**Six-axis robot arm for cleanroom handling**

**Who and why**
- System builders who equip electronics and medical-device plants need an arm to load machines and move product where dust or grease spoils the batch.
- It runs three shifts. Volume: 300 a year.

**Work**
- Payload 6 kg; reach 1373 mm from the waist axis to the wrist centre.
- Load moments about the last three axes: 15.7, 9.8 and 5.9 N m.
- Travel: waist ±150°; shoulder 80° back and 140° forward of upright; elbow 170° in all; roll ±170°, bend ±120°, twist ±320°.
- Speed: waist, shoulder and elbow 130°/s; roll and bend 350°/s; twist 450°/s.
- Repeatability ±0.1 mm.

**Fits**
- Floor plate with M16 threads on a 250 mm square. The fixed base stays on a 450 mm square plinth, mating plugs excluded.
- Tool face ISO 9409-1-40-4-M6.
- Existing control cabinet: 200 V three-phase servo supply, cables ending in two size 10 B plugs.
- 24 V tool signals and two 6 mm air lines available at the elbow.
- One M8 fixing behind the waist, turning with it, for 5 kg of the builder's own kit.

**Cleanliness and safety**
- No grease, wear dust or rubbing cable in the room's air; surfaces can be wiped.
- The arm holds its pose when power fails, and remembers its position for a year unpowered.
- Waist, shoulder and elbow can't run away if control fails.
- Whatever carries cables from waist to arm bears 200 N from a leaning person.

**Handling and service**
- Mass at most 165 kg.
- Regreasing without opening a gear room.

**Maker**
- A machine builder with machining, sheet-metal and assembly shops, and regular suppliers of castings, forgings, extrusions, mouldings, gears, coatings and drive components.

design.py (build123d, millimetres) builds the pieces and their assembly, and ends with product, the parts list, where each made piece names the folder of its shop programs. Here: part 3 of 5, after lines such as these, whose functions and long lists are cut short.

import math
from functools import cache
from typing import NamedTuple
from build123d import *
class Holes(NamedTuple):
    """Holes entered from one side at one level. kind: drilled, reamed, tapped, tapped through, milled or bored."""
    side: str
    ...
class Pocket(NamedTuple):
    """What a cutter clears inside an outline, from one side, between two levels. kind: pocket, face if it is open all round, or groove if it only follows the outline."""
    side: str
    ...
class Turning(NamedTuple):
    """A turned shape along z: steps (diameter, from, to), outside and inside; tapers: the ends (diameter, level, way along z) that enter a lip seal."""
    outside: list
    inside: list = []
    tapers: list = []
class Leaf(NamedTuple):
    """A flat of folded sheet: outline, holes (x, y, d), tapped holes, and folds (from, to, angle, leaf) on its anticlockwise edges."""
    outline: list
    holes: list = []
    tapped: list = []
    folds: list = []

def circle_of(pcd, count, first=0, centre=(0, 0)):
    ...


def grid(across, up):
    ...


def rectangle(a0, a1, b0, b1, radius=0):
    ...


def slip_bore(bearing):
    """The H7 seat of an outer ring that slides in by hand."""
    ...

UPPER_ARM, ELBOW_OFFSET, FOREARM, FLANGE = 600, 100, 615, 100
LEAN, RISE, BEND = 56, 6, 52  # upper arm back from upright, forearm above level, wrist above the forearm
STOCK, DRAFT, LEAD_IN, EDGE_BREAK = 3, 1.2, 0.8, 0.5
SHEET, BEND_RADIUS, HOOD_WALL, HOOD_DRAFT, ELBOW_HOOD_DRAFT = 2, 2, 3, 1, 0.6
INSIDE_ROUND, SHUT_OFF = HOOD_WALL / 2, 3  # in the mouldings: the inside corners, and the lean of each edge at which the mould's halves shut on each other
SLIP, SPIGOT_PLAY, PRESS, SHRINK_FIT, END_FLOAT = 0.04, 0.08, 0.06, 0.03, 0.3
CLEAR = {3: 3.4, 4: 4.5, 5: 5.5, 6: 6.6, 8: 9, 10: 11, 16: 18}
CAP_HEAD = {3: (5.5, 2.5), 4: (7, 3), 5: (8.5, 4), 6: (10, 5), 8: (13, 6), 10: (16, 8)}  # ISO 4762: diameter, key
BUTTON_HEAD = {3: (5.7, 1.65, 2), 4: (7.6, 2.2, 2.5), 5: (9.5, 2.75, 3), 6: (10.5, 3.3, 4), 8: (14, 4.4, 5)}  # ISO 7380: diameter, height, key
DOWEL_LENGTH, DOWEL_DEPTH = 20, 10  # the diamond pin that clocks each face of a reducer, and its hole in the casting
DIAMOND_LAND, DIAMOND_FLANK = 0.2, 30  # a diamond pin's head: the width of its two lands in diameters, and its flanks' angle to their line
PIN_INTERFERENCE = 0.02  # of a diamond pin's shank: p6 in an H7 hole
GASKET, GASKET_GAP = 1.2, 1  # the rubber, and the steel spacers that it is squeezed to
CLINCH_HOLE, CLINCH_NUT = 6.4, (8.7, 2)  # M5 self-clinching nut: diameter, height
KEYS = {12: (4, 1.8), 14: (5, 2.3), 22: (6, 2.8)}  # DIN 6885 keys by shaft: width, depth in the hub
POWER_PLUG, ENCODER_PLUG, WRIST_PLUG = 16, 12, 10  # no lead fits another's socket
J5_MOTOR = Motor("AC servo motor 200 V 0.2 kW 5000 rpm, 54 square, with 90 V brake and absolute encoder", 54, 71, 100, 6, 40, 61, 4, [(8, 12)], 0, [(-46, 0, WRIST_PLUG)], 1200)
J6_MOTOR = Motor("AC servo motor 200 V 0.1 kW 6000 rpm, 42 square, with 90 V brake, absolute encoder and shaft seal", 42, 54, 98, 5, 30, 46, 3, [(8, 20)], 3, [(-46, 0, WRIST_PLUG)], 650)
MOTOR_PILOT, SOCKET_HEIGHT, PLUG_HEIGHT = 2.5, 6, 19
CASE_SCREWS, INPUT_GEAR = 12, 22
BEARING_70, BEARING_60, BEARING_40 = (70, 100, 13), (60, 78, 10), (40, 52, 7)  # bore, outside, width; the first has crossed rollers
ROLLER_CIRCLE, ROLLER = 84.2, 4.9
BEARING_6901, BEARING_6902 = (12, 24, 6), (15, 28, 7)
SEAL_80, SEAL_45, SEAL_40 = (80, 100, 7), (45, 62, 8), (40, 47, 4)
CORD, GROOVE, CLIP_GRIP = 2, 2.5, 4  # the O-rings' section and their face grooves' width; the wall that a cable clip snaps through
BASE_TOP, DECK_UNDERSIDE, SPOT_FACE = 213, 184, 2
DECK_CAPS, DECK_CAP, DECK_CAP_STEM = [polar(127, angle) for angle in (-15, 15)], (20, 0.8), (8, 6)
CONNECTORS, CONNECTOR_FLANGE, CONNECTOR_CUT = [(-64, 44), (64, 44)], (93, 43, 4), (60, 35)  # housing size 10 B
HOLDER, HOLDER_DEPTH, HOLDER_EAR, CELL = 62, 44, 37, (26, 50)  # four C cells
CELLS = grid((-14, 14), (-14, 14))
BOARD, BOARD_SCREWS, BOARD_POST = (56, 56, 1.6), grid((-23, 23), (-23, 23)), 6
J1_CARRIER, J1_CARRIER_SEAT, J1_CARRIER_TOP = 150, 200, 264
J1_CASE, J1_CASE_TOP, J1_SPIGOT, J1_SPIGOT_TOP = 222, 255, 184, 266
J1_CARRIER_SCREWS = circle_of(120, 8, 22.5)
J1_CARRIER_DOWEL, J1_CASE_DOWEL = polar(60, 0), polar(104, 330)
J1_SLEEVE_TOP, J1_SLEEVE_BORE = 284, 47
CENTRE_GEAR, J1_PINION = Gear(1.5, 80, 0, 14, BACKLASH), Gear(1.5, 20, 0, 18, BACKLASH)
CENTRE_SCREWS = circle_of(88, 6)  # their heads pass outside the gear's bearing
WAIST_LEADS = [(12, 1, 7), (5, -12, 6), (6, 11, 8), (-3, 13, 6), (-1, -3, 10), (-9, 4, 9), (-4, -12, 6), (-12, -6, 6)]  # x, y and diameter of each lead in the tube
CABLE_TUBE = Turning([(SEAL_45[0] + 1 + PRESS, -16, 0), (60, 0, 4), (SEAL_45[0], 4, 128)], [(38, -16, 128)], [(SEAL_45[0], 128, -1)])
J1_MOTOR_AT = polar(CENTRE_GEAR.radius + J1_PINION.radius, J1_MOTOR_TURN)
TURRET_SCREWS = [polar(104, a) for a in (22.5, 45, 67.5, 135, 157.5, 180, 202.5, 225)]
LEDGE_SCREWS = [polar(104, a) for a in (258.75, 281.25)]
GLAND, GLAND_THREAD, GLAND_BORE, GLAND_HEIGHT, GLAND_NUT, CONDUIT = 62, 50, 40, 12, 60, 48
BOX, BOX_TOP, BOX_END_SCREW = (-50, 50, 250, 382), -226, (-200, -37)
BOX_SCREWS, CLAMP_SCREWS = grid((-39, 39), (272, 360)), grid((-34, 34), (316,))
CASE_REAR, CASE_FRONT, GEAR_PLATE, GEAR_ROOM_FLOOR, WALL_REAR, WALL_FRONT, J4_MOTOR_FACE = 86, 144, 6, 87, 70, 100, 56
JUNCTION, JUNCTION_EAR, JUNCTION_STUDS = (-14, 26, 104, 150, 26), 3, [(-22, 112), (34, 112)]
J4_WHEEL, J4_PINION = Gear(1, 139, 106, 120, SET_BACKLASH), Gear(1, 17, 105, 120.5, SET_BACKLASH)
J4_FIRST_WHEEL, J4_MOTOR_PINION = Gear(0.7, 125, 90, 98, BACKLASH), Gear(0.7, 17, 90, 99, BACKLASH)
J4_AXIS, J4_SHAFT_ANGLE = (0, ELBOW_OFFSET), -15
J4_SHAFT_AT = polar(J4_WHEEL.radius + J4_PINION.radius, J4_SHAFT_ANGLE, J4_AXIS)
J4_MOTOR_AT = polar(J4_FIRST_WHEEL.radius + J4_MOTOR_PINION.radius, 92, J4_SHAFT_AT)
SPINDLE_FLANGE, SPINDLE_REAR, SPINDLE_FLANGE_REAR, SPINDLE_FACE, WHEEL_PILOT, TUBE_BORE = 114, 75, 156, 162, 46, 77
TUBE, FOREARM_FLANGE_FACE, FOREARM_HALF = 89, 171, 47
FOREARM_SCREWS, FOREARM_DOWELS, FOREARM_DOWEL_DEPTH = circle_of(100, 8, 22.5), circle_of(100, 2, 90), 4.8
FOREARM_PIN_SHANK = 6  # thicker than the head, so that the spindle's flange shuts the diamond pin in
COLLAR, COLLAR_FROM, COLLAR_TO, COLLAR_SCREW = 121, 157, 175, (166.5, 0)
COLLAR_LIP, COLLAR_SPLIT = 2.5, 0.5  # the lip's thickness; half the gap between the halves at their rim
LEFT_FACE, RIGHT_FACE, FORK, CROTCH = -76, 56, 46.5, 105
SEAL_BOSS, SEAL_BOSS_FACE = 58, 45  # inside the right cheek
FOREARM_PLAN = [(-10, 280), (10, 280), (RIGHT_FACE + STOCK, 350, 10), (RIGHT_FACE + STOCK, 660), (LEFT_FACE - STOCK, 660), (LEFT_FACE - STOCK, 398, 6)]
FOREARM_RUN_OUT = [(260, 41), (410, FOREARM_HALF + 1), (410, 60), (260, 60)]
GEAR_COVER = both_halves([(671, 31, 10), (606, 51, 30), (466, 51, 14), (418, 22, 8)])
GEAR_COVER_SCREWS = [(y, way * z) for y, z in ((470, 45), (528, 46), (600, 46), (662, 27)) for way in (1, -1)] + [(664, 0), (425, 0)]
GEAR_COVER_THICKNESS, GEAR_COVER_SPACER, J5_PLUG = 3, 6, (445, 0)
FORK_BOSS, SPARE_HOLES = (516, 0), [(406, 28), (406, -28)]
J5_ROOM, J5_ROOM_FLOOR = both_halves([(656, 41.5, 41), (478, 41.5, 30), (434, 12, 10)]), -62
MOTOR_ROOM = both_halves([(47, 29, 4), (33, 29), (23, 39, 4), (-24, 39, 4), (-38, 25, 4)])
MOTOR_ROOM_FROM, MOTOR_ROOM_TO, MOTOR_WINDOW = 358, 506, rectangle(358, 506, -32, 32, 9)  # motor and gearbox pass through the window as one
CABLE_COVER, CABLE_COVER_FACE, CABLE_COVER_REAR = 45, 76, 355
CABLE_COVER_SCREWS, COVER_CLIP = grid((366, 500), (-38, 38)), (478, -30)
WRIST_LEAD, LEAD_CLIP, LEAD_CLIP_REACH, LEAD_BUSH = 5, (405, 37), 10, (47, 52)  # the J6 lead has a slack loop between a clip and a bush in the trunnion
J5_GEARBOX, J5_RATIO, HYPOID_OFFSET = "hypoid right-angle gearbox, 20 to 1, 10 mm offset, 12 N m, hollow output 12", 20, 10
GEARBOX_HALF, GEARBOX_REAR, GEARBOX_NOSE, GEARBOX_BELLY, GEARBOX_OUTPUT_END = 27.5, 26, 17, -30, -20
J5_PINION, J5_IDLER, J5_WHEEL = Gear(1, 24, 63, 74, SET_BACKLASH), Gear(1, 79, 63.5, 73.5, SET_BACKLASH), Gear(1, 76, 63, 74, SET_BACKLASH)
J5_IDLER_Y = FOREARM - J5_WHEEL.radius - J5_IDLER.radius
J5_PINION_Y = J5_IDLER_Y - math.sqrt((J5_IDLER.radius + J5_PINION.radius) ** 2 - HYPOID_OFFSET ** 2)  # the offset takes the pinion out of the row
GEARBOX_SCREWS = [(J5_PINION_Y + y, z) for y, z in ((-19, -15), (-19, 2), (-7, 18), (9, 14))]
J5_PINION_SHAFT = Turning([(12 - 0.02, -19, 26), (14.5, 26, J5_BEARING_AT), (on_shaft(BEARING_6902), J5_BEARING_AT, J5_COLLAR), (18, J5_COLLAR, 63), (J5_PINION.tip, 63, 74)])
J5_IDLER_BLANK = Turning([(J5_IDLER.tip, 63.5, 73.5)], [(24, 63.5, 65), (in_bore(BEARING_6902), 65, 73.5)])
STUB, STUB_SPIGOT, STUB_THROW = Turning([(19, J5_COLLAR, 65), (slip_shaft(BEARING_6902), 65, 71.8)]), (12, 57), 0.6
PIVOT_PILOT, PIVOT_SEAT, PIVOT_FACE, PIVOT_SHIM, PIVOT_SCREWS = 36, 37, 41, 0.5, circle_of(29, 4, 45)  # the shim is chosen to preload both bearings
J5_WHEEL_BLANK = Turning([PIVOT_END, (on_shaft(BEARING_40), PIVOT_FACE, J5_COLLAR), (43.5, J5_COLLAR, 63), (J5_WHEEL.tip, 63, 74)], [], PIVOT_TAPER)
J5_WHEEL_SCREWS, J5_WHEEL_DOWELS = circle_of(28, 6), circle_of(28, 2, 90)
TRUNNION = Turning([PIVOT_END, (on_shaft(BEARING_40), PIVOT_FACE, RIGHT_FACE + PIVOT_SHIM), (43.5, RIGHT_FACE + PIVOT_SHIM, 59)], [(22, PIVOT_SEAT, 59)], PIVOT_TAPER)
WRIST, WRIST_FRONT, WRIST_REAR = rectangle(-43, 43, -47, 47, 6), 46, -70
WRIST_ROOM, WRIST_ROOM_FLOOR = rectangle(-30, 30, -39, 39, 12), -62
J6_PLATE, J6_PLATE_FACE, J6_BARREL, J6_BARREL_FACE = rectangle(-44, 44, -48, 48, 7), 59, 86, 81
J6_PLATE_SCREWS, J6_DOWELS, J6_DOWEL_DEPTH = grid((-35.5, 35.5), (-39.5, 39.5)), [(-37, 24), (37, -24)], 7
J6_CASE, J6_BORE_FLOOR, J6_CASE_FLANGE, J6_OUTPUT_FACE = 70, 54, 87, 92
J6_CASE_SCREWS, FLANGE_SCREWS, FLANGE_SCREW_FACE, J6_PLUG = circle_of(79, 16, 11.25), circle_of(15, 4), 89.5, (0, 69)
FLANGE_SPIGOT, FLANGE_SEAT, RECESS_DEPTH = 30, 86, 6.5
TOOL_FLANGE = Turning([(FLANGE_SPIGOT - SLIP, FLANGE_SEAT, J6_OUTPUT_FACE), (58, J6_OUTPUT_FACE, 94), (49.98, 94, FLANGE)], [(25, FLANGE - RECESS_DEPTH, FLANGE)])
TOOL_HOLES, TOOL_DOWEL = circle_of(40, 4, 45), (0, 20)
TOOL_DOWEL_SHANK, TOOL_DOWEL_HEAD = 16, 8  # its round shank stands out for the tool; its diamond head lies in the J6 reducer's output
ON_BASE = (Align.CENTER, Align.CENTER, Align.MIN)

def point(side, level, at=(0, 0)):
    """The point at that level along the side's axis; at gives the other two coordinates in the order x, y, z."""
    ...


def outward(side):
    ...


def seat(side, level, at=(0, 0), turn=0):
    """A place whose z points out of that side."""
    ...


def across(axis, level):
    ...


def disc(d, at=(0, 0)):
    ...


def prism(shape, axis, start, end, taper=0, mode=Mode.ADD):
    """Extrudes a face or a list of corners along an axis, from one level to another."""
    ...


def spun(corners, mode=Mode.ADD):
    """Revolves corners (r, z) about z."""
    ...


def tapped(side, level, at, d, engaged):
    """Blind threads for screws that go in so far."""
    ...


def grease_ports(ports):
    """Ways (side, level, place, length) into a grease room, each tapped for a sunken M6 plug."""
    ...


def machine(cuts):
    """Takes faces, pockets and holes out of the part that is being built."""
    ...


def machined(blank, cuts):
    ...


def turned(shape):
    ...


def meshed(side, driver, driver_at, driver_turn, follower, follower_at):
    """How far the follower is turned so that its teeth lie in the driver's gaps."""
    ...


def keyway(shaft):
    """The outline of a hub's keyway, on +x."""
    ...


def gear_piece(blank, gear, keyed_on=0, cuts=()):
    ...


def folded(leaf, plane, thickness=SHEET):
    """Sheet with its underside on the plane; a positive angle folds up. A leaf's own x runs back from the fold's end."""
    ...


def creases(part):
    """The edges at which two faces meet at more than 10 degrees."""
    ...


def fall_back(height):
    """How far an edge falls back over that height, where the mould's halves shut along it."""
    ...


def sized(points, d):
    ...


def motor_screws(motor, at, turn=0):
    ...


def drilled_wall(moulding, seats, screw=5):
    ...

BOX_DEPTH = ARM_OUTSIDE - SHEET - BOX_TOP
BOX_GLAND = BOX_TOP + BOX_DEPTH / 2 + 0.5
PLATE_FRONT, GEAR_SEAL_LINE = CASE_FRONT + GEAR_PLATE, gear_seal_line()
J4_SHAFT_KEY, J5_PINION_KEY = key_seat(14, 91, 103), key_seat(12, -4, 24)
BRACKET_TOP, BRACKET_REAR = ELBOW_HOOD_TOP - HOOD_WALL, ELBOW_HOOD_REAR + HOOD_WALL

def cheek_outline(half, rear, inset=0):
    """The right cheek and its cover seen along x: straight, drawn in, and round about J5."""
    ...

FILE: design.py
@cache
def forearm_outside():
    with BuildPart() as block:
        prism(FOREARM_PLAN, "Z", 0, FOREARM_HALF, DRAFT)
        fillet(block.edges().group_by(Axis.Z)[-1], 4)
        prism(FOREARM_RUN_OUT, "X", -100, 100, mode=Mode.SUBTRACT)
        mirror(about=Plane.XY)
        prism(cheek_outline(FOREARM_HALF + 0.5, 270), "X", -100, 100, mode=Mode.INTERSECT)
    with BuildPart() as gear_case:
        prism(rectangle(LEFT_FACE - STOCK - 0.5, -FORK + 2, 400, 700), "Z", 0, 60, DRAFT)
        mirror(about=Plane.XY)
        prism(GEAR_COVER, "X", -100, 0, mode=Mode.INTERSECT)
    with BuildPart() as forearm:
        add([block.part, gear_case.part])
        prism(disc(TUBE), "Y", SPINDLE_FACE, 400)
        prism(disc(SPINDLE_FLANGE), "Y", SPINDLE_FACE - STOCK, FOREARM_FLANGE_FACE)
    return forearm.part


@cache
def forearm_rooms():
    """The way for the J5 motor and the cables, and the gap of the fork."""
    with BuildPart() as room:
        prism(MOTOR_ROOM, "Y", MOTOR_ROOM_FROM, MOTOR_ROOM_TO)
        prism(rectangle(-45, -GEARBOX_HALF + STOCK, -45, 45), "Y", J5_PINION_Y - GEARBOX_REAR, 520, mode=Mode.SUBTRACT)
        prism(disc(TUBE_BORE), "Y", SPINDLE_FACE - 40, MOTOR_ROOM_FROM + 20)
        prism(MOTOR_WINDOW, "X", 20, RIGHT_FACE + 30)
    with BuildPart() as gap:
        prism(disc(2 * CROTCH, (FOREARM, 0)), "X", -FORK, FORK)
        fillet(gap.edges().filter_by(GeomType.CIRCLE), 8)
        with BuildPart(mode=Mode.SUBTRACT) as boss:
            prism(disc(24, FORK_BOSS), "X", -FORK - 1, 11 - FORK)
            fillet(boss.edges().sort_by(Axis.X)[-1], 6)
        prism(disc(SEAL_BOSS, (FOREARM, 0)), "X", SEAL_BOSS_FACE, FORK, mode=Mode.SUBTRACT)
    return room.part, gap.part


@cache
def forearm_casting():
    with BuildPart() as forearm:
        add(forearm_outside())
        add(list(forearm_rooms()), mode=Mode.SUBTRACT)
    return forearm.part


J5_AXIS, J5_PINION_AT, J5_IDLER_AT, STUB_AT = (FOREARM, 0), (J5_PINION_Y, -HYPOID_OFFSET), (J5_IDLER_Y, 0), (J5_IDLER_Y + STUB_THROW, 0)
GEARBOX_SCREW_FACE, GEAR_COVER_FACE = J5_ROOM_FLOOR + 4.5, LEFT_FACE - GASKET_GAP - GEAR_COVER_THICKNESS

FOREARM_CUTS = [
    Pocket("-X", LEFT_FACE - STOCK - 1, LEFT_FACE, rectangle(380, 680, -58, 58), "face"),
    Pocket("-X", LEFT_FACE, J5_ROOM_FLOOR, J5_ROOM),
    Holes("-X", J5_ROOM_FLOOR, [J5_AXIS], slip_bore(BEARING_40), BEARING_40[2], "bored"),
    Holes("-X", J5_ROOM_FLOOR + BEARING_40[2], [J5_AXIS], SEAL_40[1], 5, "bored"),
    Holes("-X", J5_ROOM_FLOOR + BEARING_40[2] + 5, [J5_AXIS], 42, 6, "milled"),
    Holes("-X", J5_ROOM_FLOOR, [J5_PINION_AT], slip_bore(BEARING_6902), BEARING_6902[2] + END_FLOAT, "bored"),
    Holes("-X", J5_ROOM_FLOOR + BEARING_6902[2], [J5_PINION_AT], 21, 33, "milled"),
    Holes("-X", J5_ROOM_FLOOR, [STUB_AT], STUB_SPIGOT[0], 5.5, "bored"),
    Holes("-X", J5_ROOM_FLOOR + 5.5, [STUB_AT], 5, 12, "tapped through"),
    Holes("-X", J5_ROOM_FLOOR, GEARBOX_SCREWS, 8, 4.5, "milled"),
    Holes("-X", GEARBOX_SCREW_FACE, GEARBOX_SCREWS, CLEAR[4], 35),
    tapped("-X", LEFT_FACE, GEAR_COVER_SCREWS, 4, 8),
    tapped("-X", LEFT_FACE, SPARE_HOLES, 5, 8),
    Pocket("+X", RIGHT_FACE + STOCK + 1, RIGHT_FACE, rectangle(335, 665, -55, 55), "face"),
    Holes("+X", RIGHT_FACE, [J5_AXIS], slip_bore(BEARING_40), BEARING_40[2], "bored"),
    Holes("+X", RIGHT_FACE - BEARING_40[2], [J5_AXIS], SEAL_40[1], SEAL_40[2] + 1, "bored"),
    tapped("+X", RIGHT_FACE, [*CABLE_COVER_SCREWS, LEAD_CLIP], 4, 8),
    Pocket("+X", -GEARBOX_HALF + STOCK, -GEARBOX_HALF, rectangle(J5_PINION_Y - 38, MOTOR_ROOM_TO - 1.2, GEARBOX_BELLY - 0.8, 28, 9)),
    Holes("+X", -GEARBOX_HALF, [J5_PINION_AT], 26, 4, "bored"),
    *(Pocket(side, outward(side) * (SPINDLE_FLANGE / 2 + 1), -outward(side), rectangle(SPINDLE_FACE - 18, SPINDLE_FACE, -68, 68, 8)) for side in ("-X", "+X")),
]
FOREARM_PORTS = [("-Z", -GEAR_COVER[1][1], (-69, 575), 13)]  # J5 out
FOREARM_PIN_HOLES = [Holes("-Y", SPINDLE_FACE, [at], d, FOREARM_DOWEL_DEPTH, "reamed") for at, d in zip(FOREARM_DOWELS, (5, FOREARM_PIN_SHANK))]
FOREARM_DRILLING = [
    *grease_ports(FOREARM_PORTS),
    *FOREARM_PIN_HOLES,
    Holes("-Y", SPINDLE_FACE, FOREARM_SCREWS, 5, FOREARM_FLANGE_FACE - SPINDLE_FACE, "tapped through"),
    *(tapped(side, outward(side) * SPINDLE_FLANGE / 2, [COLLAR_SCREW], 3, 5) for side in ("+X", "-X")),
]


def make_forearm():
    with BuildPart() as forearm:
        add(machined(forearm_casting(), FOREARM_CUTS + FOREARM_DRILLING))
        for hole in FOREARM_PIN_HOLES:  # the drill's point stays inside the flange
            with Locations(seat("+Y", hole.level + hole.depth, *hole.at)):
                Cone(hole.d / 2 - 0.1, 0, 0.38 * hole.d, align=ON_BASE, mode=Mode.SUBTRACT)
    return forearm.part


def halve_collar():
    prism([(COLLAR_SPLIT, COLLAR_FROM), (COLLAR_SPLIT + fall_back(COLLAR_TO - COLLAR_FROM), COLLAR_TO), (-COLLAR, COLLAR_TO), (-COLLAR, COLLAR_FROM)], "Y", -COLLAR, COLLAR, mode=Mode.SUBTRACT)


def collar_room():
    with BuildPart() as room:
        spun([(0, COLLAR_FROM), (SPINDLE_FLANGE / 2 + 0.2, COLLAR_FROM), (SPINDLE_FLANGE / 2, COLLAR_TO - COLLAR_LIP, INSIDE_ROUND), (0, COLLAR_TO - COLLAR_LIP)])
        halve_collar()
    return room.part


def collar_moulding():
    """Half of the ring that covers the forearm's screws; z is the forearm's y."""
    with BuildPart() as half:
        spun([(TUBE / 2 + 1, COLLAR_FROM), (COLLAR / 2, COLLAR_FROM), (COLLAR / 2 - 0.2, COLLAR_TO, 1.5), (TUBE / 2 + 1.3, COLLAR_TO)])
        halve_collar()
        add(collar_room(), mode=Mode.SUBTRACT)
    return half.part


COLLAR_SEAT = Plane(seat("+X", COLLAR / 2 - 0.03, COLLAR_SCREW[::-1]))


def make_collar_half():
    return drilled_wall(collar_moulding(), [COLLAR_SEAT], 3)


GEAR_COVER_LEAF = Leaf(GEAR_COVER, sized(GEAR_COVER_SCREWS, CLEAR[4]) + sized([J5_PLUG], CLINCH_HOLE))
GEAR_GASKET_LEAF = Leaf(GEAR_COVER, sized(GEAR_COVER_SCREWS, GEAR_COVER_SPACER + 0.2))


def make_gear_cover():
    return folded(GEAR_COVER_LEAF, Plane.XY, GEAR_COVER_THICKNESS)


def make_gear_gasket():
    with BuildPart() as gasket:
        add(folded(GEAR_GASKET_LEAF, Plane.XY, GASKET))
        prism(J5_ROOM, "Z", 0, GASKET, mode=Mode.SUBTRACT)
    return gasket.part


COVER_SCREW_FACE, COVER_RECESS = RIGHT_FACE + 4, 8.3


def bevel_cover_nose(inset):
    top = CABLE_COVER_FACE - inset
    prism([(top + 1, FOREARM + 14 - inset / 6), (top - 9, FOREARM + 40 - inset / 6), (top + 1, FOREARM + 40)], "Z", -50, 50, mode=Mode.SUBTRACT)


def cover_recesses(reach):
    """The outline round each of the cable cover's screws, open to the cover's edge."""
    return [rectangle(y - (20 if y < 400 else reach), y + reach, z - math.copysign(reach, z), z + math.copysign(20, z), reach - 1) for y, z in CABLE_COVER_SCREWS]


def cable_cover_room():
    top = CABLE_COVER_FACE - HOOD_WALL
    with BuildPart() as room:
        loft([across("X", x) * cheek_outline(CABLE_COVER, CABLE_COVER_REAR, HOOD_WALL + more) for x, more in ((RIGHT_FACE, 0), (top, 0.5))], ruled=True)
        bevel_cover_nose(HOOD_WALL)
        for outline in cover_recesses(COVER_RECESS + HOOD_WALL):
            prism(outline, "X", CABLE_COVER_FACE + 1, RIGHT_FACE, 1, Mode.SUBTRACT)
        fillet(creases(room.part).filter_by_position(Axis.X, RIGHT_FACE + 1, top + 1), INSIDE_ROUND)
        with Locations(seat("-X", top, COVER_CLIP)):
            Cone(5.5, 4.5, CLIP_GRIP - HOOD_WALL, align=ON_BASE, mode=Mode.SUBTRACT)
    return room.part


def make_cable_cover():
    top = CABLE_COVER_FACE
    with BuildPart() as cover:
        loft([across("X", x) * cheek_outline(CABLE_COVER, CABLE_COVER_REAR, inset) for x, inset in ((RIGHT_FACE, 0), (top - 4, 0.5), (top - 1, 1.8), (top, 4))], ruled=True)
        bevel_cover_nose(0)
        for outline in cover_recesses(COVER_RECESS):
            with BuildPart(mode=Mode.SUBTRACT) as recess:
                prism(outline, "X", top + 1, COVER_SCREW_FACE, 1)
                fillet(recess.edges().group_by(Axis.X)[0], INSIDE_ROUND)
        add(cable_cover_room(), mode=Mode.SUBTRACT)
        machine([Holes("+X", COVER_SCREW_FACE, CABLE_COVER_SCREWS, CLEAR[4], COVER_SCREW_FACE - RIGHT_FACE), Holes("+X", top, [COVER_CLIP], 4, CLIP_GRIP)])
    return cover.part


J5_PINION_CUTS = [tapped("-Z", J5_PINION_SHAFT.outside[0][1], [(0, 0)], 5, 9), J5_PINION_KEY]


def make_j5_pinion_shaft():
    return gear_piece(J5_PINION_SHAFT, J5_PINION, cuts=J5_PINION_CUTS)


def make_j5_idler():
    return gear_piece(J5_IDLER_BLANK, J5_IDLER)


STUB_CUTS = [Holes("+Z", STUB.outside[-1][2], circle_of(10.4, 2, 90), 2, 2), Holes("+Z", STUB.outside[-1][2], [(STUB_THROW, 0)], CLEAR[5], STUB.outside[-1][2] - STUB_SPIGOT[1])]


def make_eccentric_stub():
    """Turned in its seat with a pin spanner, it lowers the idler between pinion and wheel, which closes both meshes; its screw locks it."""
    with BuildPart() as stub:
        add(turned(STUB))
        prism(disc(STUB_SPIGOT[0] - 0.02, (STUB_THROW, 0)), "Z", STUB_SPIGOT[1], STUB.outside[0][1])
        machine(STUB_CUTS)
    return stub.part


J5_WHEEL_CUTS = [Holes("-Z", PIVOT_SEAT, J5_WHEEL_DOWELS, 4, 6, "reamed"), Holes("+Z", J5_WHEEL.end, J5_WHEEL_SCREWS, 8, 10, "milled"), Holes("+Z", J5_WHEEL.end - 10, J5_WHEEL_SCREWS, CLEAR[4], J5_WHEEL.end - 10 - PIVOT_SEAT)]


def make_j5_wheel():
    return gear_piece(J5_WHEEL_BLANK, J5_WHEEL, cuts=J5_WHEEL_CUTS)


TRUNNION_CUTS = [Holes("+Z", TRUNNION.outside[-1][2], PIVOT_SCREWS, CLEAR[3], TRUNNION.outside[-1][2] - PIVOT_SEAT)]


def make_trunnion():
    return machined(turned(TRUNNION), TRUNNION_CUTS)


# ---------------------------------------------------------------- wrist

@cache
def wrist_room():
    with BuildPart() as room:
        prism(WRIST_ROOM, "Y", WRIST_FRONT + STOCK, WRIST_ROOM_FLOOR, 2)
        fillet(room.edges().group_by(Axis.Y)[0], 4)
    return room.part


@cache
def wrist_casting():
    with BuildPart() as wrist:
        prism(WRIST, "Y", WRIST_FRONT + STOCK, WRIST_REAR, DRAFT)  # the sides have draft
        fillet(wrist.edges().group_by(Axis.Y)[0], 3)
        add(wrist_room(), mode=Mode.SUBTRACT)
    return wrist.part


WRIST_SIDE = 43
WRIST_CUTS = [
    Pocket("+Y", WRIST_FRONT + STOCK, WRIST_FRONT, rectangle(-50, 50, -54, 54), "face"),
    tapped("+Y", WRIST_FRONT, J6_PLATE_SCREWS, 5, 12),
    Holes("+Y", WRIST_FRONT, J6_DOWELS, 4, J6_DOWEL_DEPTH, "reamed"),
    *(Holes(side, outward(side) * WRIST_SIDE, [(0, 0)], 46, WRIST_SIDE - PIVOT_FACE, "milled") for side in ("+X", "-X")),
    *(Holes(side, outward(side) * PIVOT_FACE, [(0, 0)], PIVOT_PILOT, PIVOT_FACE - PIVOT_SEAT, "bored") for side in ("+X", "-X")),
    Holes("+X", PIVOT_SEAT, [(0, 0)], 22, 10, "milled"),
    Holes("+X", PIVOT_SEAT, PIVOT_SCREWS, 3, 10, "tapped through"),
    Holes("-X", -PIVOT_SEAT, J5_WHEEL_SCREWS, 4, 10, "tapped through"),
    Holes("-X", -PIVOT_SEAT, J5_WHEEL_DOWELS, 4, 10, "reamed"),
]


def make_wrist_body():
    return machined(wrist_casting(), WRIST_CUTS)


J6_HOUSING_CUTS = [
    Holes("+Y", J6_BARREL_FACE, [(0, 0)], J6_CASE, J6_BARREL_FACE - J6_BORE_FLOOR, "bored"),
    Holes("+Y", J6_BARREL_FACE, grid((0,), (-J6_CASE / 2, J6_CASE / 2)), 8, J6_BARREL_FACE - J6_BORE_FLOOR, "milled"),  # grease ways past the reducer's case
    Holes("+Y", J6_BORE_FLOOR, [(0, 0)], J6_MOTOR.pilot, J6_BORE_FLOOR - WRIST_FRONT, "bored"),
    tapped("+Y", J6_BARREL_FACE, J6_CASE_SCREWS, 3, 6),
    Holes("+Y", J6_PLATE_FACE, J6_PLATE_SCREWS, CLEAR[5], J6_PLATE_FACE - WRIST_FRONT),
    Holes("-Y", WRIST_FRONT, motor_screws(J6_MOTOR, (0, 0)), 3, J6_BORE_FLOOR - WRIST_FRONT, "tapped through"),
    Holes("-Y", WRIST_FRONT, J6_DOWELS, 4, 6, "reamed"),
]
J6_PORTS = [Holes(side, outward(side) * J6_BARREL / 2, [J6_PLUG], 5, (J6_BARREL - J6_CASE) / 2, "tapped through") for side in ("+Z", "-Z")]


def make_j6_housing():
    with BuildPart() as housing:
        prism(J6_PLATE, "Y", WRIST_FRONT, J6_PLATE_FACE)
        prism(disc(J6_BARREL), "Y", J6_PLATE_FACE, J6_BARREL_FACE)
        machine(J6_HOUSING_CUTS + J6_PORTS)
    return housing.part


TOOL_FLANGE_CUTS = [
    Holes("+Z", FLANGE, TOOL_HOLES, 6, FLANGE - J6_OUTPUT_FACE, "tapped through"),
    Holes("+Z", FLANGE, [TOOL_DOWEL], 6, FLANGE - J6_OUTPUT_FACE + 1, "reamed"),
    Holes("+Z", FLANGE_SCREW_FACE + 4, FLANGE_SCREWS, 7.5, 4, "milled"),
    Holes("+Z", FLANGE_SCREW_FACE, FLANGE_SCREWS, CLEAR[4], FLANGE_SCREW_FACE - FLANGE_SEAT),
]


def make_tool_flange():
    return machined(turned(TOOL_FLANGE), TOOL_FLANGE_CUTS)


# ---------------------------------------------------------------- bought parts

@cache
def screw(standard, d, length):
    """ISO 4762 cap, ISO 7380 button or ISO 4026 set screw; the shank points to -z."""
    tip = min(0.12 * d, 0.6)
    shank = [(d / 2, 0), (d / 2, tip - length), (d / 2 - tip, -length), (0, -length)]
    with BuildPart() as body:
        if standard == "ISO4762":
            (head, key), top = CAP_HEAD[d], d
            spun([(0, top), (head / 2 - 0.1 * d, top), (head / 2, 0.9 * top), (head / 2, 0), *shank])
        elif standard == "ISO7380":
            head, top, key = BUTTON_HEAD[d]
            spun([(0, top), (head * 0.23, top), (head * 0.45, top * 0.45, head / 3), (head / 2, top * 0.15), (head / 2, 0), *shank])
        else:
            top, key = 0, d / 2
            spun([(0, 0), *shank])
        prism(circle_of(key / math.cos(math.pi / 6), 6), "Z", top, top - 0.55 * (top or d), mode=Mode.SUBTRACT)
    return body.part


@cache
def ring(bore, outside, width):
    """A washer, dowel, cell or plain ring standing on z = 0."""
    with BuildPart() as body:
        spun(rectangle(bore / 2, outside / 2, 0, width))
    return body.part


@cache
def diamond_pin(d, shank, head, play, shank_d=0):
    """A locating pin with its round shank under z = 0. The head bears on two lands only, and gives way along x."""
    land, crest, seat_radius = DIAMOND_LAND * d / 2, (d - play) / 2, (max(d, shank_d) + PIN_INTERFERENCE) / 2
    reach = math.sqrt(crest ** 2 - land ** 2)
    waist = land + reach * math.tan(math.radians(DIAMOND_FLANK))
    tip = waist / math.tan(math.radians(DIAMOND_FLANK))
    with BuildPart() as pin:
        prism([(waist, 0), (0, tip), (-waist, 0), (0, -tip)], "Z", 0, head)
        prism(disc(2 * seat_radius), "Z", -shank, 0)
        spun([(0, -shank), (seat_radius - EDGE_BREAK, -shank), (seat_radius, EDGE_BREAK - shank), (seat_radius, 0), (crest, 0), (crest, head - EDGE_BREAK), (crest - EDGE_BREAK, head), (0, head)], Mode.INTERSECT)
    return pin.part


@cache
def ball_bearing(bore, outside, width, inner, sealed=False):
    """The inner ring, or the outer ring with its caged balls and its seals."""
    pitch, ball = (bore + outside) / 2, (outside - bore) / 4
    with BuildPart() as race:
        if inner:
            spun(rectangle(bore / 2, pitch / 2 - ball * 0.3, 0, width, 0.3))
            with Locations((0, 0, width / 2)):
                Torus(pitch / 2, ball * 0.52, mode=Mode.SUBTRACT)
        else:
            spun(rectangle(pitch / 2 + ball * 0.3, outside / 2, 0, width, 0.3))
            with Locations((0, 0, width / 2)), PolarLocations(pitch / 2, round(pitch / ball * 1.6)):
                Sphere(ball / 2)
            for z in (0.3, width - 1) if sealed else ():
                spun(rectangle(pitch / 2 - ball * 0.3 + 0.1, pitch / 2 + ball * 0.5, z, z + 0.7))
    return race.part


@cache
def small_bearing(bore, outside, width, inner):
    """A ring of a sealed bearing of the 68 or 69 series."""
    part = bore + 0.32 * (outside - bore)
    return ring(bore, part, width) if inner else ring(part + 0.5, outside, width)


def crossed_roller_bearing(inner):
    """A ring of the forearm's bearing; the row of rollers is a ridge on the inner one"""
    (bore, outside, width), r, reach = BEARING_70, ROLLER_CIRCLE / 2, ROLLER * math.sin(math.radians(45))
    track = [(0, width / 2 + reach), (reach, width / 2), (0, width / 2 - reach)]
    with BuildPart() as race:
        if inner:
            spun([(bore / 2, 0, 0.6), (bore / 2, width, 0.6), (r - 0.25, width), *((r - 0.25 + a, z) for a, z in track), (r - 0.25, 0)])
        else:
            spun([(outside / 2, 0, 0.6), (outside / 2, width, 0.6), (r + 0.25, width), *((r + 0.25 + a, z) for a, z in track), (r + 0.25, 0)])
    return race.part


@cache
def lip_seal(bore, outside, width):
    """DIN 3760 A: a rubber-covered ring, a lip and its garter spring; the oil side is +z."""
    r, room = bore / 2, (outside - bore) / 2
    reach = min(width, room * 1.2)
    case = [(0.93, 0), (1, 0.1), (1, 0.9), (0.93, 1), (0.76, 1), (0.72, 0.95), (0.72, 0.28)]
    lip = [(0.3, 0.28), (0.25, 0.42), (0.3, 0.56), (0.3, 0.76), (0.36, 0.8), (0.36, 0.88), (0.3, 0.95), (0.23, 0.95), (0, 0.72), (0.205, 0.28), (0.22, 0)]
    with BuildPart() as seal:
        with BuildSketch(Plane.XZ):
            with BuildLine():
                Polyline(*[(r + a * room, b * width) for a, b in case], *[(r + a * reach, b * width) for a, b in lip], close=True)
            make_face()
            with Locations((r + 0.34 * reach, 0.66 * width)):
                Circle(0.07 * reach)
        revolve(axis=Axis.Z)
    return seal.part


def o_ring_bore(groove_on):
    return groove_on - 1.6 * CORD


@cache
def o_ring(groove_on):
    with BuildPart() as seal:
        Torus(o_ring_bore(groove_on) / 2 + CORD / 2, CORD / 2)
    return seal.part


def motor_o_ring(motor):
    """For the groove under the motor's flange."""
    with BuildPart() as seal:
        Torus(motor.pilot / 2 + 1.5 * CORD, CORD / 2)
    return seal.part


def make_gear_case_seal():
    line = across("Y", CASE_FRONT + 0.4 * CORD) * GEAR_SEAL_LINE.outer_wire()
    with BuildPart() as seal:
        with BuildSketch(Plane(line @ 0, z_dir=line % 0)):
            Circle(CORD / 2)
        sweep(path=line)
    return seal.part


def harness_grip():
    """A split rubber bush with a hole for each lead, its collar on z = 0."""
    r = CABLE_TUBE.inside[0][0] / 2 + 0.3
    with BuildPart() as bush:
        spun([(0, -8), (r - 1, -8), (r, -7), (r, 0), (r + 3, 0), (r + 3, 2), (0, 2)])
        for x, y, d in WAIST_LEADS:
            prism(disc(d, (x, y)), "Z", -8, 2, mode=Mode.SUBTRACT)
    return bush.part


@cache
def tube_grommet():
    """A slippery mouth for the cable tube, its collar on z = 0."""
    r, bore = CABLE_TUBE.inside[0][0] / 2 + 0.03, 17
    with BuildPart() as bush:
        spun([(bore, -10, 0.8), (r - 0.5, -10), (r, -9), (r, 0), (r + 3, 0), (r + 3, 3, 1), (bore, 3, 3)])
    return bush.part


def make_lead_clip():
    """A P-clip: its tab lies on z = 0 and its loop, which runs along x, on -y."""
    with BuildPart() as clip:
        prism(rectangle(-4, 4, -LEAD_CLIP_REACH, 4, 1), "Z", 0, 1)
        prism(disc(WRIST_LEAD + 2, (-LEAD_CLIP_REACH, WRIST_LEAD / 2 + 1)), "X", -4, 4)
        prism(disc(WRIST_LEAD, (-LEAD_CLIP_REACH, WRIST_LEAD / 2 + 1)), "X", -4, 4, mode=Mode.SUBTRACT)
        prism(disc(4.3), "Z", 0, 1, mode=Mode.SUBTRACT)
    return clip.part


def o_ring_groove(d, z):
    spun(rectangle(o_ring_bore(d) / 2, d / 2 + 0.01, z - 0.68 * CORD, z + 0.68 * CORD), Mode.SUBTRACT)


def parallel_key(slot):
    """DIN 6885 A, for that seat."""
    width, length = 2 * slot.outline[0][2], slot.outline[2][1] - slot.outline[0][1]
    with BuildPart() as key:
        with BuildSketch():
            SlotOverall(length, width)
        extrude(amount=min(width, 7))
        chamfer(key.faces().sort_by(Axis.Z)[0].edges() + key.faces().sort_by(Axis.Z)[-1].edges(), 0.2)
    return key.part


def in_seat(slot):
    return seat("+X", slot.floor, (0, (slot.outline[2][1] + slot.outline[0][1]) / 2), 90)


def motor_sockets(motor):
    """Where each plug sits on the motor, and its thread."""
    return [(seat("+X", motor.square / 2 + SOCKET_HEIGHT, (aside, along)), d) for along, aside, d in motor.sockets]


def motor_span(motor, section):
    """From and to along z of the stator, the brake or the encoder."""
    return {"stator": (-0.58 * motor.length, 0), "brake": (-0.79 * motor.length, -0.58 * motor.length), "encoder": (-motor.length, -0.79 * motor.length)}[section]


def sockets_on(motor, section):
    start, end = motor_span(motor, section)
    return [(place, d) for place, d in motor_sockets(motor) if start <= place.position.Z < end]


def motor_section(motor, section):
    """The stator with its flange, the brake, or the encoder under its cap; the shaft points to +z."""
    half, (start, end) = motor.square / 2, motor_span(motor, section)
    with BuildPart() as body:
        if section == "encoder":
            spun([(0, start), (min(0.93 * half, 42), start, 0.12 * half), (min(0.93 * half, 42), end), (0, end)])
        else:
            prism(rectangle(-half, half, -half, half), "Z", start, end)
            prism(disc(motor.corner), "Z", start, end, mode=Mode.INTERSECT)
            for at in motor_screws(motor, (0, 0)):
                prism(disc(CAP_HEAD[motor.screw][0] + 4, at), "Z", start, min(end, -motor.flange), mode=Mode.SUBTRACT)
                prism(disc(CAP_HEAD[motor.screw][0] + 4, tuple(Vector(at) * 1.1)[:2]), "Z", start, min(end, -motor.flange), mode=Mode.SUBTRACT)
        for place, d in sockets_on(motor, section):
            depth = SOCKET_HEIGHT + 0.55 * half
            add(place * Pos(0, 0, -depth) * ring(0, d + 3, depth))
            add(place * Pos(0, 0, -SOCKET_HEIGHT) * ring(0, d, SOCKET_HEIGHT), mode=Mode.SUBTRACT)
        if section == "stator":
            prism(disc(motor.pilot - (SLIP if motor.pilot < 70 else SPIGOT_PLAY)), "Z", 0, MOTOR_PILOT)
            prism(disc(half + 1), "Z", start, -motor.flange - 2, mode=Mode.SUBTRACT)
            machine([Holes("+Z", 0, motor_screws(motor, (0, 0)), CLEAR[motor.screw], motor.flange), Holes("+Z", MOTOR_PILOT, [(0, 0)], motor.shaft[0][0] + 0.1, 20)])
        else:
            prism(disc(0.4 * half + 0.1), "Z", start + 8 * (section == "encoder"), end, mode=Mode.SUBTRACT)
    return body.part


def motor_end_thread(motor):
    return [Holes("+Z", motor.shaft[-1][1], [(0, 0)], motor.end_screw, 3 * motor.end_screw, "tapped through")] if motor.end_screw else []


def motor_rotor(motor):
    """Magnet drum and shaft, with a key or a flat on +x."""
    half, (d, end), drum = motor.square / 2, motor.shaft[-1], motor_span(motor, "stator")[0] + 0.1
    with BuildPart() as rotor:
        prism(disc(0.4 * half), "Z", 9 - motor.length, drum)
        prism(disc(half), "Z", drum, -motor.flange - 2.1)
        for step, to in motor.shaft:
            prism(disc(step), "Z", -motor.flange - 2.1, to)
        if d in KEYS:
            width, depth = KEYS[d]
            prism(rectangle(-width / 2, width / 2, end - min(end - 10, 2 + 0.9 * d), end - 2, width / 2), "X", 0, d / 2 + depth - 0.2)
        else:
            prism(rectangle(d / 2 - 1, d, -d, d), "Z", MOTOR_PILOT + 1, end, mode=Mode.SUBTRACT)
        machine(motor_end_thread(motor))
    return rotor.part


def flatted_bore(d, start, end):
    with BuildSketch() as bore:
        Circle(d / 2)
        with Locations((d - 1, 0)):
            Rectangle(d, d, mode=Mode.SUBTRACT)
    prism(bore.face(), "Z", start, end, mode=Mode.SUBTRACT)


@cache
def plug(d):
    """A keyed plug that screws into a motor's socket: with its outlet on +x, or straight in the wrist."""
    with BuildPart() as body:
        spun([(0, 0.5 - SOCKET_HEIGHT), (d / 2, 0.5 - SOCKET_HEIGHT), (d / 2, 0), (d / 2 + 2, 0), (d / 2 + 2, PLUG_HEIGHT, 2), (0, PLUG_HEIGHT)])
        if d != WRIST_PLUG:
            prism(disc(d - 3, (0, 10)), "X", 0, 18)
    return body.part


def dowel_hole(side, level, at, d):
    return Holes(side, level, [at], d, DOWEL_LENGTH - DOWEL_DEPTH + 1, "reamed")


def cycloidal_case(reducer):
    (flange, flange_end), (spigot, start), (nose, end), bore = reducer.flange, reducer.spigot, reducer.nose, reducer.carrier[0] / 2 + 0.05
    holes, d = circle_of(reducer.case_pcd, CASE_SCREWS, 15), reducer.case_screw
    with BuildPart() as case:
        spun([(bore, start), ((spigot - SPIGOT_PLAY) / 2, start), ((spigot - SPIGOT_PLAY) / 2, 0), (flange / 2, 0), (flange / 2, flange_end, 1.5), (nose / 2, flange_end), (nose / 2, end), (bore, end), (bore, end - 16), (bore - 6, end - 16), (bore - 6, 6), (bore, 6)])
        o_ring_groove(spigot, start / 2)
        machine([Holes("+Z", flange_end, holes, CAP_HEAD[d][0] + 0.8, d + 1), Holes("+Z", flange_end, holes, CLEAR[d], flange_end), dowel_hole("-Z", 0, (reducer.case_pcd / 2, 0), d)])
    return case.part


def carrier_threads(reducer):
    return [Holes("+Z", reducer.carrier[1], [(a, -b) for a, b in reducer.output], reducer.output_screw, 2.4 * reducer.output_screw, "tapped through")]


def cycloidal_carrier(reducer):
    """The output, with the spur gears on its three crankshafts."""
    (d, end), start, waist = reducer.carrier, reducer.spigot[1], reducer.nose[1] - 15.9
    with BuildPart() as carrier:
        spun([(13, start), (d / 2, start), (d / 2, 5.9), (d / 2 - 6.1, 5.9), (d / 2 - 6.1, waist), ((d - SPIGOT_PLAY) / 2, waist), ((d - SPIGOT_PLAY) / 2, end), (13, end)])
        o_ring_groove(d, end - 3)
        for at in circle_of(2 * reducer.crank, 3, 90):
            prism(disc(14, at), "Z", start - 10, start)
            prism(disc(2 * reducer.crank - INPUT_GEAR - 0.6, at), "Z", start - 8, start - 1)
        machine([*carrier_threads(reducer), dowel_hole("+Z", end, (reducer.output_dowel[0], -reducer.output_dowel[1]), reducer.output_screw)])
    return carrier.part


def cycloidal_input(reducer, motor):
    (d, length), tip = motor.shaft[-1], reducer.spigot[1] + 4
    floor = reducer.input_from - (6 if d > 20 else 4) + length
    with BuildPart() as gear:
        prism(disc(INPUT_GEAR), "Z", reducer.input_from, tip)
        prism(disc(d + 12), "Z", reducer.input_from, reducer.spigot[1] - 11)
        for room in (disc(d), keyway(d)):
            prism(room, "Z", reducer.input_from, floor, mode=Mode.SUBTRACT)
        prism(disc(CLEAR[motor.end_screw]), "Z", floor, tip, mode=Mode.SUBTRACT)
    return gear.part


J1_CASE_THREADS = [Holes("+Z", J1_CASE_TOP, TURRET_SCREWS + LEDGE_SCREWS, 8, 24, "tapped through")]
J1_CARRIER_THREADS = [Holes("-Z", J1_CARRIER_SEAT, J1_CARRIER_SCREWS, 10, 24, "tapped through")]
J1_SLEEVE_THREADS = [Holes("+Z", J1_SLEEVE_TOP, CENTRE_SCREWS, 5, 7, "tapped through")]


def make_j1_reducer_case():
    bore, spigot, bottom = J1_CARRIER / 2 + 0.05, (J1_SPIGOT - SPIGOT_PLAY) / 2, BASE_TOP + 2
    with BuildPart() as case:
        spun([(bore, bottom), (J1_CASE / 2, bottom), (J1_CASE / 2, J1_CASE_TOP), (spigot, J1_CASE_TOP), (spigot, J1_SPIGOT_TOP), (bore, J1_SPIGOT_TOP), (bore, 252), (bore - 6, 252), (bore - 6, 228), (bore, 228)])
        o_ring_groove(J1_SPIGOT, J1_CASE_TOP + 6)
        machine([*J1_CASE_THREADS, dowel_hole("+Z", J1_CASE_TOP, J1_CASE_DOWEL, 8)])
    return case.part


def make_j1_reducer_carrier():
    r = (J1_CARRIER - SPIGOT_PLAY) / 2
    with BuildPart() as carrier:
        spun([(24, J1_CARRIER_SEAT), (r, J1_CARRIER_SEAT), (r, 227.9), (r - 6.1, 227.9), (r - 6.1, 252.1), (r, 252.1), (r, J1_CARRIER_TOP), (28.05, J1_CARRIER_TOP), (28.05, 255.9), (24, 255.9)])
        o_ring_groove(J1_CARRIER, J1_CARRIER_SEAT + 6)
        for at in circle_of(116, 3, 90):
            prism(disc(14, at), "Z", J1_CARRIER_TOP, 274.5)
            prism(disc(59, at), "Z", 266.5, 273)
        machine([*J1_CARRIER_THREADS, dowel_hole("-Z", J1_CARRIER_SEAT, J1_CARRIER_DOWEL, 10)])
    return carrier.part


def make_j1_reducer_sleeve():
    with BuildPart() as sleeve:
        add(turned(Turning([(56, 256, 277), (100, 277, J1_SLEEVE_TOP), (52 - SLIP, J1_SLEEVE_TOP, J1_SLEEVE_TOP + 3.5)], [(J1_SLEEVE_BORE, 256, J1_SLEEVE_TOP + 3.5)])))
        machine(J1_SLEEVE_THREADS)
    return sleeve.part


GEARBOX_THREADS = [Holes("-X", -GEARBOX_HALF, [(y - J5_PINION_Y, z) for y, z in GEARBOX_SCREWS], 4, 12, "tapped through"), Holes("-Y", -GEARBOX_REAR, motor_screws(J5_MOTOR, (0, 0)), 4, 10, "tapped through")]


def make_j5_gearbox():
    """The motor's line is y; the output lies below it by the hypoid's offset."""
    output = (0, -HYPOID_OFFSET)
    with BuildPart() as case:
        prism([(GEARBOX_NOSE, GEARBOX_HALF - 0.5, 10), (-GEARBOX_REAR, GEARBOX_HALF - 0.5), (-GEARBOX_REAR, GEARBOX_BELLY), (GEARBOX_NOSE, GEARBOX_BELLY, 10)], "X", -GEARBOX_HALF, GEARBOX_HALF)
        prism(disc(26 - SLIP, output), "X", -GEARBOX_HALF - 2, 0)
        prism(disc(20.1, output), "X", -30, 30, mode=Mode.SUBTRACT)
        prism(disc(31, output), "X", 8.9, 16.1, mode=Mode.SUBTRACT)
        machine([Holes("-Y", -GEARBOX_REAR, [(0, 0)], J5_MOTOR.pilot, 3), Holes("-Y", -GEARBOX_REAR, [(0, 0)], 16.1, GEARBOX_REAR), *GEARBOX_THREADS])
    return case.part


def make_j5_gearbox_output():
    """The end screw clamps it against the pinion shaft's shoulder."""
    shoulder = J5_PINION_SHAFT.outside[0][2]
    with BuildPart() as output:
        prism(disc(20), "Z", GEARBOX_OUTPUT_END, shoulder)
        prism(disc(30), "Z", -16, -9)
        for room in (disc(12), keyway(12)):
            prism(room, "Z", GEARBOX_OUTPUT_END, shoulder, mode=Mode.SUBTRACT)
    return output.part


def make_j5_gearbox_input():
    with BuildPart() as pinion:
        prism(disc(16), "Z", 3.5, GEARBOX_REAR - 10.4)
        flatted_bore(J5_MOTOR.shaft[0][0], 3.5, J5_MOTOR.shaft[0][1])
    return pinion.part


J6_OUTPUT_THREADS = [Holes("+Z", FLANGE_SEAT, FLANGE_SCREWS, 4, 9, "tapped through")]

def make_j6_reducer_case():
    r, big = (J6_CASE - SPIGOT_PLAY) / 2, J6_BARREL / 2
    with BuildPart() as case:
        spun([(22.3, 56), (r, 56), (r, J6_BARREL_FACE), (big, J6_BARREL_FACE), (big, J6_CASE_FLANGE), (r, J6_CASE_FLANGE), (r, 91, 1), (28.05, 91), (28.05, 87), (31, 87), (31, 82), (28.05, 82), (28.05, 66), (22.3, 66)])
        machine([Holes("+Z", J6_CASE_FLANGE, J6_CASE_SCREWS, CLEAR[3], 6)])
    return case.part


def make_j6_flexspline():
    with BuildPart() as cup:
        spun([(21.3, 58), (22.1, 58), (22.1, 78), (28, 78), (28, 82.1), (30.9, 82.1), (30.9, 86.9), (28, 86.9), (28, J6_OUTPUT_FACE), (FLANGE_SPIGOT / 2, J6_OUTPUT_FACE), (FLANGE_SPIGOT / 2, FLANGE_SEAT), (3.5, FLANGE_SEAT), (3.5, 77), (21.3, 77)])
        machine([*J6_OUTPUT_THREADS, Holes("+Z", J6_OUTPUT_FACE, [TOOL_DOWEL], 6, TOOL_DOWEL_HEAD)])
    return cup.part


def make_j6_wave_generator():
    end = WRIST_FRONT + J6_MOTOR.shaft[0][1]
    with BuildPart() as generator:
        spun([(0, 52), (7, 52), (7, 58), (21.2, 58), (21.2, end), (7, end), (7, end + 2), (0, end + 2)])
        flatted_bore(J6_MOTOR.shaft[0][0], 52, end)
        prism(disc(CLEAR[3]), "Z", end, end + 2, mode=Mode.SUBTRACT)
    return generator.part


@cache
def slotted_nut(thread, outside, height):
    with BuildPart() as nut:
        spun(rectangle(thread / 2, outside / 2, 0, height))
        with PolarLocations(outside / 2, 4, 45):
            Box(4, 6, 3 * height, mode=Mode.SUBTRACT)
    return nut.part


@cache
def hexagon_nut(thread, across_flats, height, collar=0):
    """collar: the height of a locking nut's ring."""
    with BuildPart() as nut:
        prism(circle_of(across_flats / math.cos(math.pi / 6), 6), "Z", 0, height)
        prism(disc(0.94 * across_flats), "Z", 0, height + collar)
        prism(disc(thread), "Z", 0, height + collar, mode=Mode.SUBTRACT)
    return nut.part


@cache
def make_clinch_nut():
    d, height = CLINCH_NUT
    with BuildPart() as nut:
        spun([(2.5, -0.9), (CLINCH_HOLE / 2, -0.9), (CLINCH_HOLE / 2, 0), (d / 2, 0), (d / 2, height), (2.5, height)])
    return nut.part


@cache
def make_conduit_gland():
    with BuildPart() as gland:
        spun([(GLAND_BORE / 2, -10, 1.5), (GLAND_THREAD / 2, -10), (GLAND_THREAD / 2, 0), (GLAND / 2, 0), (GLAND / 2, GLAND_HEIGHT, 2), (CONDUIT / 2 + 4.6, GLAND_HEIGHT), (CONDUIT / 2 + 4.6, 4), (GLAND_BORE / 2, 4)])
    return gland.part


@cache
def make_connector_housing():
    """A bulkhead housing of size 10 B, with its two latching levers."""
    width, height, flange = CONNECTOR_FLANGE
    with BuildPart() as housing:
        prism(rectangle(-width / 2, width / 2, -height / 2, height / 2, 4), "Z", 0, flange)
        prism(rectangle(-36, 36, -19, 19, 6), "Z", flange, 27)
        for way in (1, -1):
            prism([(way * 17, 12), (way * 21.5, 12), (way * 23, 24), (way * 29, 33), (way * 27, 35), (way * 20.5, 25)], "X", -26, 26)
            prism(rectangle(-16, 16, 22, 40), "Y", way * 19.5, way * 30, mode=Mode.SUBTRACT)
            prism([(way * 23.5, 28), (way * 29, 33), (way * 27, 35), (way * 22, 30)], "X", -17, 17)
            prism(disc(6, (0, 17)), "X", way * 35, way * 39)
        prism(rectangle(-28, 28, -16, 16, 3), "Z", 0, 27, mode=Mode.SUBTRACT)
        machine([Holes("+Z", flange, grid((-41.5, 41.5), (-16, 16)), CLEAR[4], flange)])
    return housing.part


def connector_insert(power):
    """The motors' insert has pins and the signals' has sockets, so that neither cable fits the other's place."""
    with BuildPart() as insert:
        prism(rectangle(-28, 28, -16, 16, 3), "Z", -22, 33)
        if power:
            prism(rectangle(-24, 24, -13, 13, 2), "Z", 16, 33, mode=Mode.SUBTRACT)
            with Locations((-8, 0, 16)), GridLocations(6, 6, 5, 4):
                Cylinder(1.25, 11, align=ON_BASE)
            with Locations((15, 0, 16)), GridLocations(5, 4.2, 3, 6):
                Cylinder(0.8, 11, align=ON_BASE)
        else:
            with Locations((0, 0, 21)), GridLocations(6, 4.2, 7, 6):
                Cylinder(1, 12, align=ON_BASE, mode=Mode.SUBTRACT)
    return insert.part


@cache
def fitting(thread, length, across_flats, height, bore):
    """An air fitting with its hexagon on z = 0."""
    with BuildPart() as body:
        prism(disc(thread), "Z", -length, 0)
        prism([(*p, 1) for p in circle_of(across_flats / math.cos(math.pi / 6), 6)], "Z", 0, height)
        prism(disc(bore), "Z", height / 3, height, mode=Mode.SUBTRACT)
        prism(disc(4), "Z", -length, height, mode=Mode.SUBTRACT)
    return body.part


def make_grease_nipple():
    with BuildPart() as nipple:
        prism(circle_of(8, 6), "Z", 0, 3)
        spun([(0, -5), (3, -5), (3, 3), (2.2, 3), (2.2, 6), (3.25, 8, 2), (2, 11), (0, 11)])
        prism(disc(2), "Z", -5, 9, mode=Mode.SUBTRACT)
    return nipple.part


def make_tool_socket():
    with BuildPart() as socket:
        spun([(0, -18), (15, -18), (15, 0), (21, 0), (21, 4), (22.5, 4), (22.5, 18, 1.5), (19, 18), (19, 17), (0, 17)])
    return socket.part


def make_junction_block():
    x0, x1, z0, z1, depth = JUNCTION
    with BuildPart() as block:
        prism(rectangle(x0, x1, z0, z1, 3), "Y", BRACKET_REAR + SHEET, BRACKET_REAR + SHEET + depth)
        prism(rectangle(x0 - 14, x1 + 14, z0 + 1, z0 + 15, 5), "Y", BRACKET_REAR + SHEET, BRACKET_REAR + SHEET + JUNCTION_EAR)
        machine([Holes("+Y", BRACKET_REAR + SHEET + JUNCTION_EAR, JUNCTION_STUDS, CLEAR[4], JUNCTION_EAR)])
    return block.part


HOLDER_THREADS = [Holes("+Z", 12, [(0, 0)], 4, 10, "tapped through"), Holes("-Z", -HOLDER_DEPTH - BOARD_POST, BOARD_SCREWS, 3, 8, "tapped through")]


def make_battery_holder():
    with BuildPart() as holder:
        prism(rectangle(-HOLDER / 2, HOLDER / 2, -HOLDER / 2, HOLDER / 2, 4), "Z", -HOLDER_DEPTH, 12)
        prism(rectangle(-HOLDER_EAR - 5, HOLDER_EAR + 5, -12, 12, 4), "Z", 0, 3)
        for at in BOARD_SCREWS:
            prism(disc(6, at), "Z", -HOLDER_DEPTH - BOARD_POST, -HOLDER_DEPTH)
        machine([Holes("+Z", 12, CELLS, CELL[0] + 0.4, CELL[1]), Holes("+Z", 3, grid((-HOLDER_EAR, HOLDER_EAR), (0,)), CLEAR[4], 3), *HOLDER_THREADS])
    return holder.part


def make_battery_cap():
    with BuildPart() as cap:
        prism(rectangle(-HOLDER / 2, HOLDER / 2, -HOLDER / 2, HOLDER / 2, 4), "Z", 12, 16)
        machine([Holes("+Z", 16, [(0, 0)], CLEAR[4], 4)])
    return cap.part


STANDOFF = BOX_DEPTH - SHEET


@cache
def make_standoff():
    with BuildPart() as standoff:
        prism(disc(5), "Z", -12, 0)
        prism(circle_of(9.2, 6), "Z", 0, STANDOFF)
        prism(disc(5), "Z", STANDOFF - 12, STANDOFF, mode=Mode.SUBTRACT)
    return standoff.part


CLAMP_THREADS = [Holes("-X", BOX_TOP + SHEET, CLAMP_SCREWS, 5, 12, "tapped through")]


def make_harness_clamp():
    z = CLAMP_SCREWS[0][1]
    with BuildPart() as clamp:
        prism([(BOX_TOP + SHEET, -41), (BOX_TOP + 16, -41), (BOX_TOP + 16, -22), (BOX_GLAND + 22, -22, 20), (BOX_GLAND + 22, 22, 20), (BOX_TOP + 16, 22), (BOX_TOP + 16, 41), (BOX_TOP + SHEET, 41)], "Z", z - 10, z + 10)
        prism(disc(32, (BOX_GLAND, 0)), "Z", z - 10, z + 10, mode=Mode.SUBTRACT)
        machine(CLAMP_THREADS)
    return clamp.part


@cache
def make_cable_clip():
    with BuildPart() as clip:
        spun([(0, -7.5), (1.2, -7.5), (2.4, -CLIP_GRIP), (1.9, -CLIP_GRIP), (1.9, 0), (7, 0), (7, 3), (0, 3)])
        prism(rectangle(-0.6, 0.6, -3, 3), "Z", -7.5, -0.5, mode=Mode.SUBTRACT)
        prism(rectangle(-7, 7, 2, 13, 4), "X", -3, 3)
        prism(rectangle(-4.5, 4.5, 4.5, 10.5, 2), "X", -3, 3, mode=Mode.SUBTRACT)
    return clip.part


@cache
def buffer(d, height, stud, length):
    with BuildPart() as body:
        spun([(0, -length), (stud / 2, -length), (stud / 2, 0), (d / 2, 0), (d / 2, height, 1), (0, height)])
    return body.part


@cache
def deck_cap():
    (d, height), (stem, length) = DECK_CAP, DECK_CAP_STEM
    with BuildPart() as cap:
        spun([(0, -length), (stem / 2 - 0.5, -length), (stem / 2 + 0.045, 1 - length), (stem / 2 + 0.045, 0), (d / 2, 0), (d / 2 - height, height), (0, height)])
    return cap.part


def make_earth_terminal():
    with BuildPart() as terminal:
        prism(rectangle(-4, 4, -9, 4, 3), "Z", 0, 1)
        prism(disc(4.3), "Z", 0, 1, mode=Mode.SUBTRACT)
        prism(disc(4.5, (0, -7.5)), "Z", 1, 10)
    return terminal.part


# ---------------------------------------------------------------- where things sit

def on(frame, side, level, points, turn=0):
    return [frame * seat(side, level, at, turn) for at in points]


def pin_seat(side, level, at, centre=(0, 0)):
    """The place of a diamond pin: it gives way along the line to the spigot or round dowel at centre."""
    line = Plane(seat(side, level, at)).to_local_coords(point(side, level, centre))
    return seat(side, level, at, math.degrees(math.atan2(line.Y, line.X)))


def pair_seats(frame, side, level, points):
    dowel_at, pin_at = points
    return frame * seat(side, level, dowel_at), frame * pin_seat(side, level, pin_at, dowel_at)


J1_PINION_TURN = meshed("+Z", CENTRE_GEAR, (0, 0), 0, J1_PINION, J1_MOTOR_AT)
J4_SHAFT_TURN = meshed("+Y", J4_WHEEL, J4_AXIS, 0, J4_PINION, J4_SHAFT_AT)
J4_MOTOR_TURN = meshed("+Y", J4_FIRST_WHEEL, J4_SHAFT_AT, J4_SHAFT_TURN, J4_MOTOR_PINION, J4_MOTOR_AT)
J5_IDLER_TURN = meshed("-X", J5_WHEEL, J5_AXIS, -BEND, J5_IDLER, J5_IDLER_AT)
J5_PINION_TURN = meshed("-X", J5_IDLER, J5_IDLER_AT, J5_IDLER_TURN, J5_PINION, J5_PINION_AT)
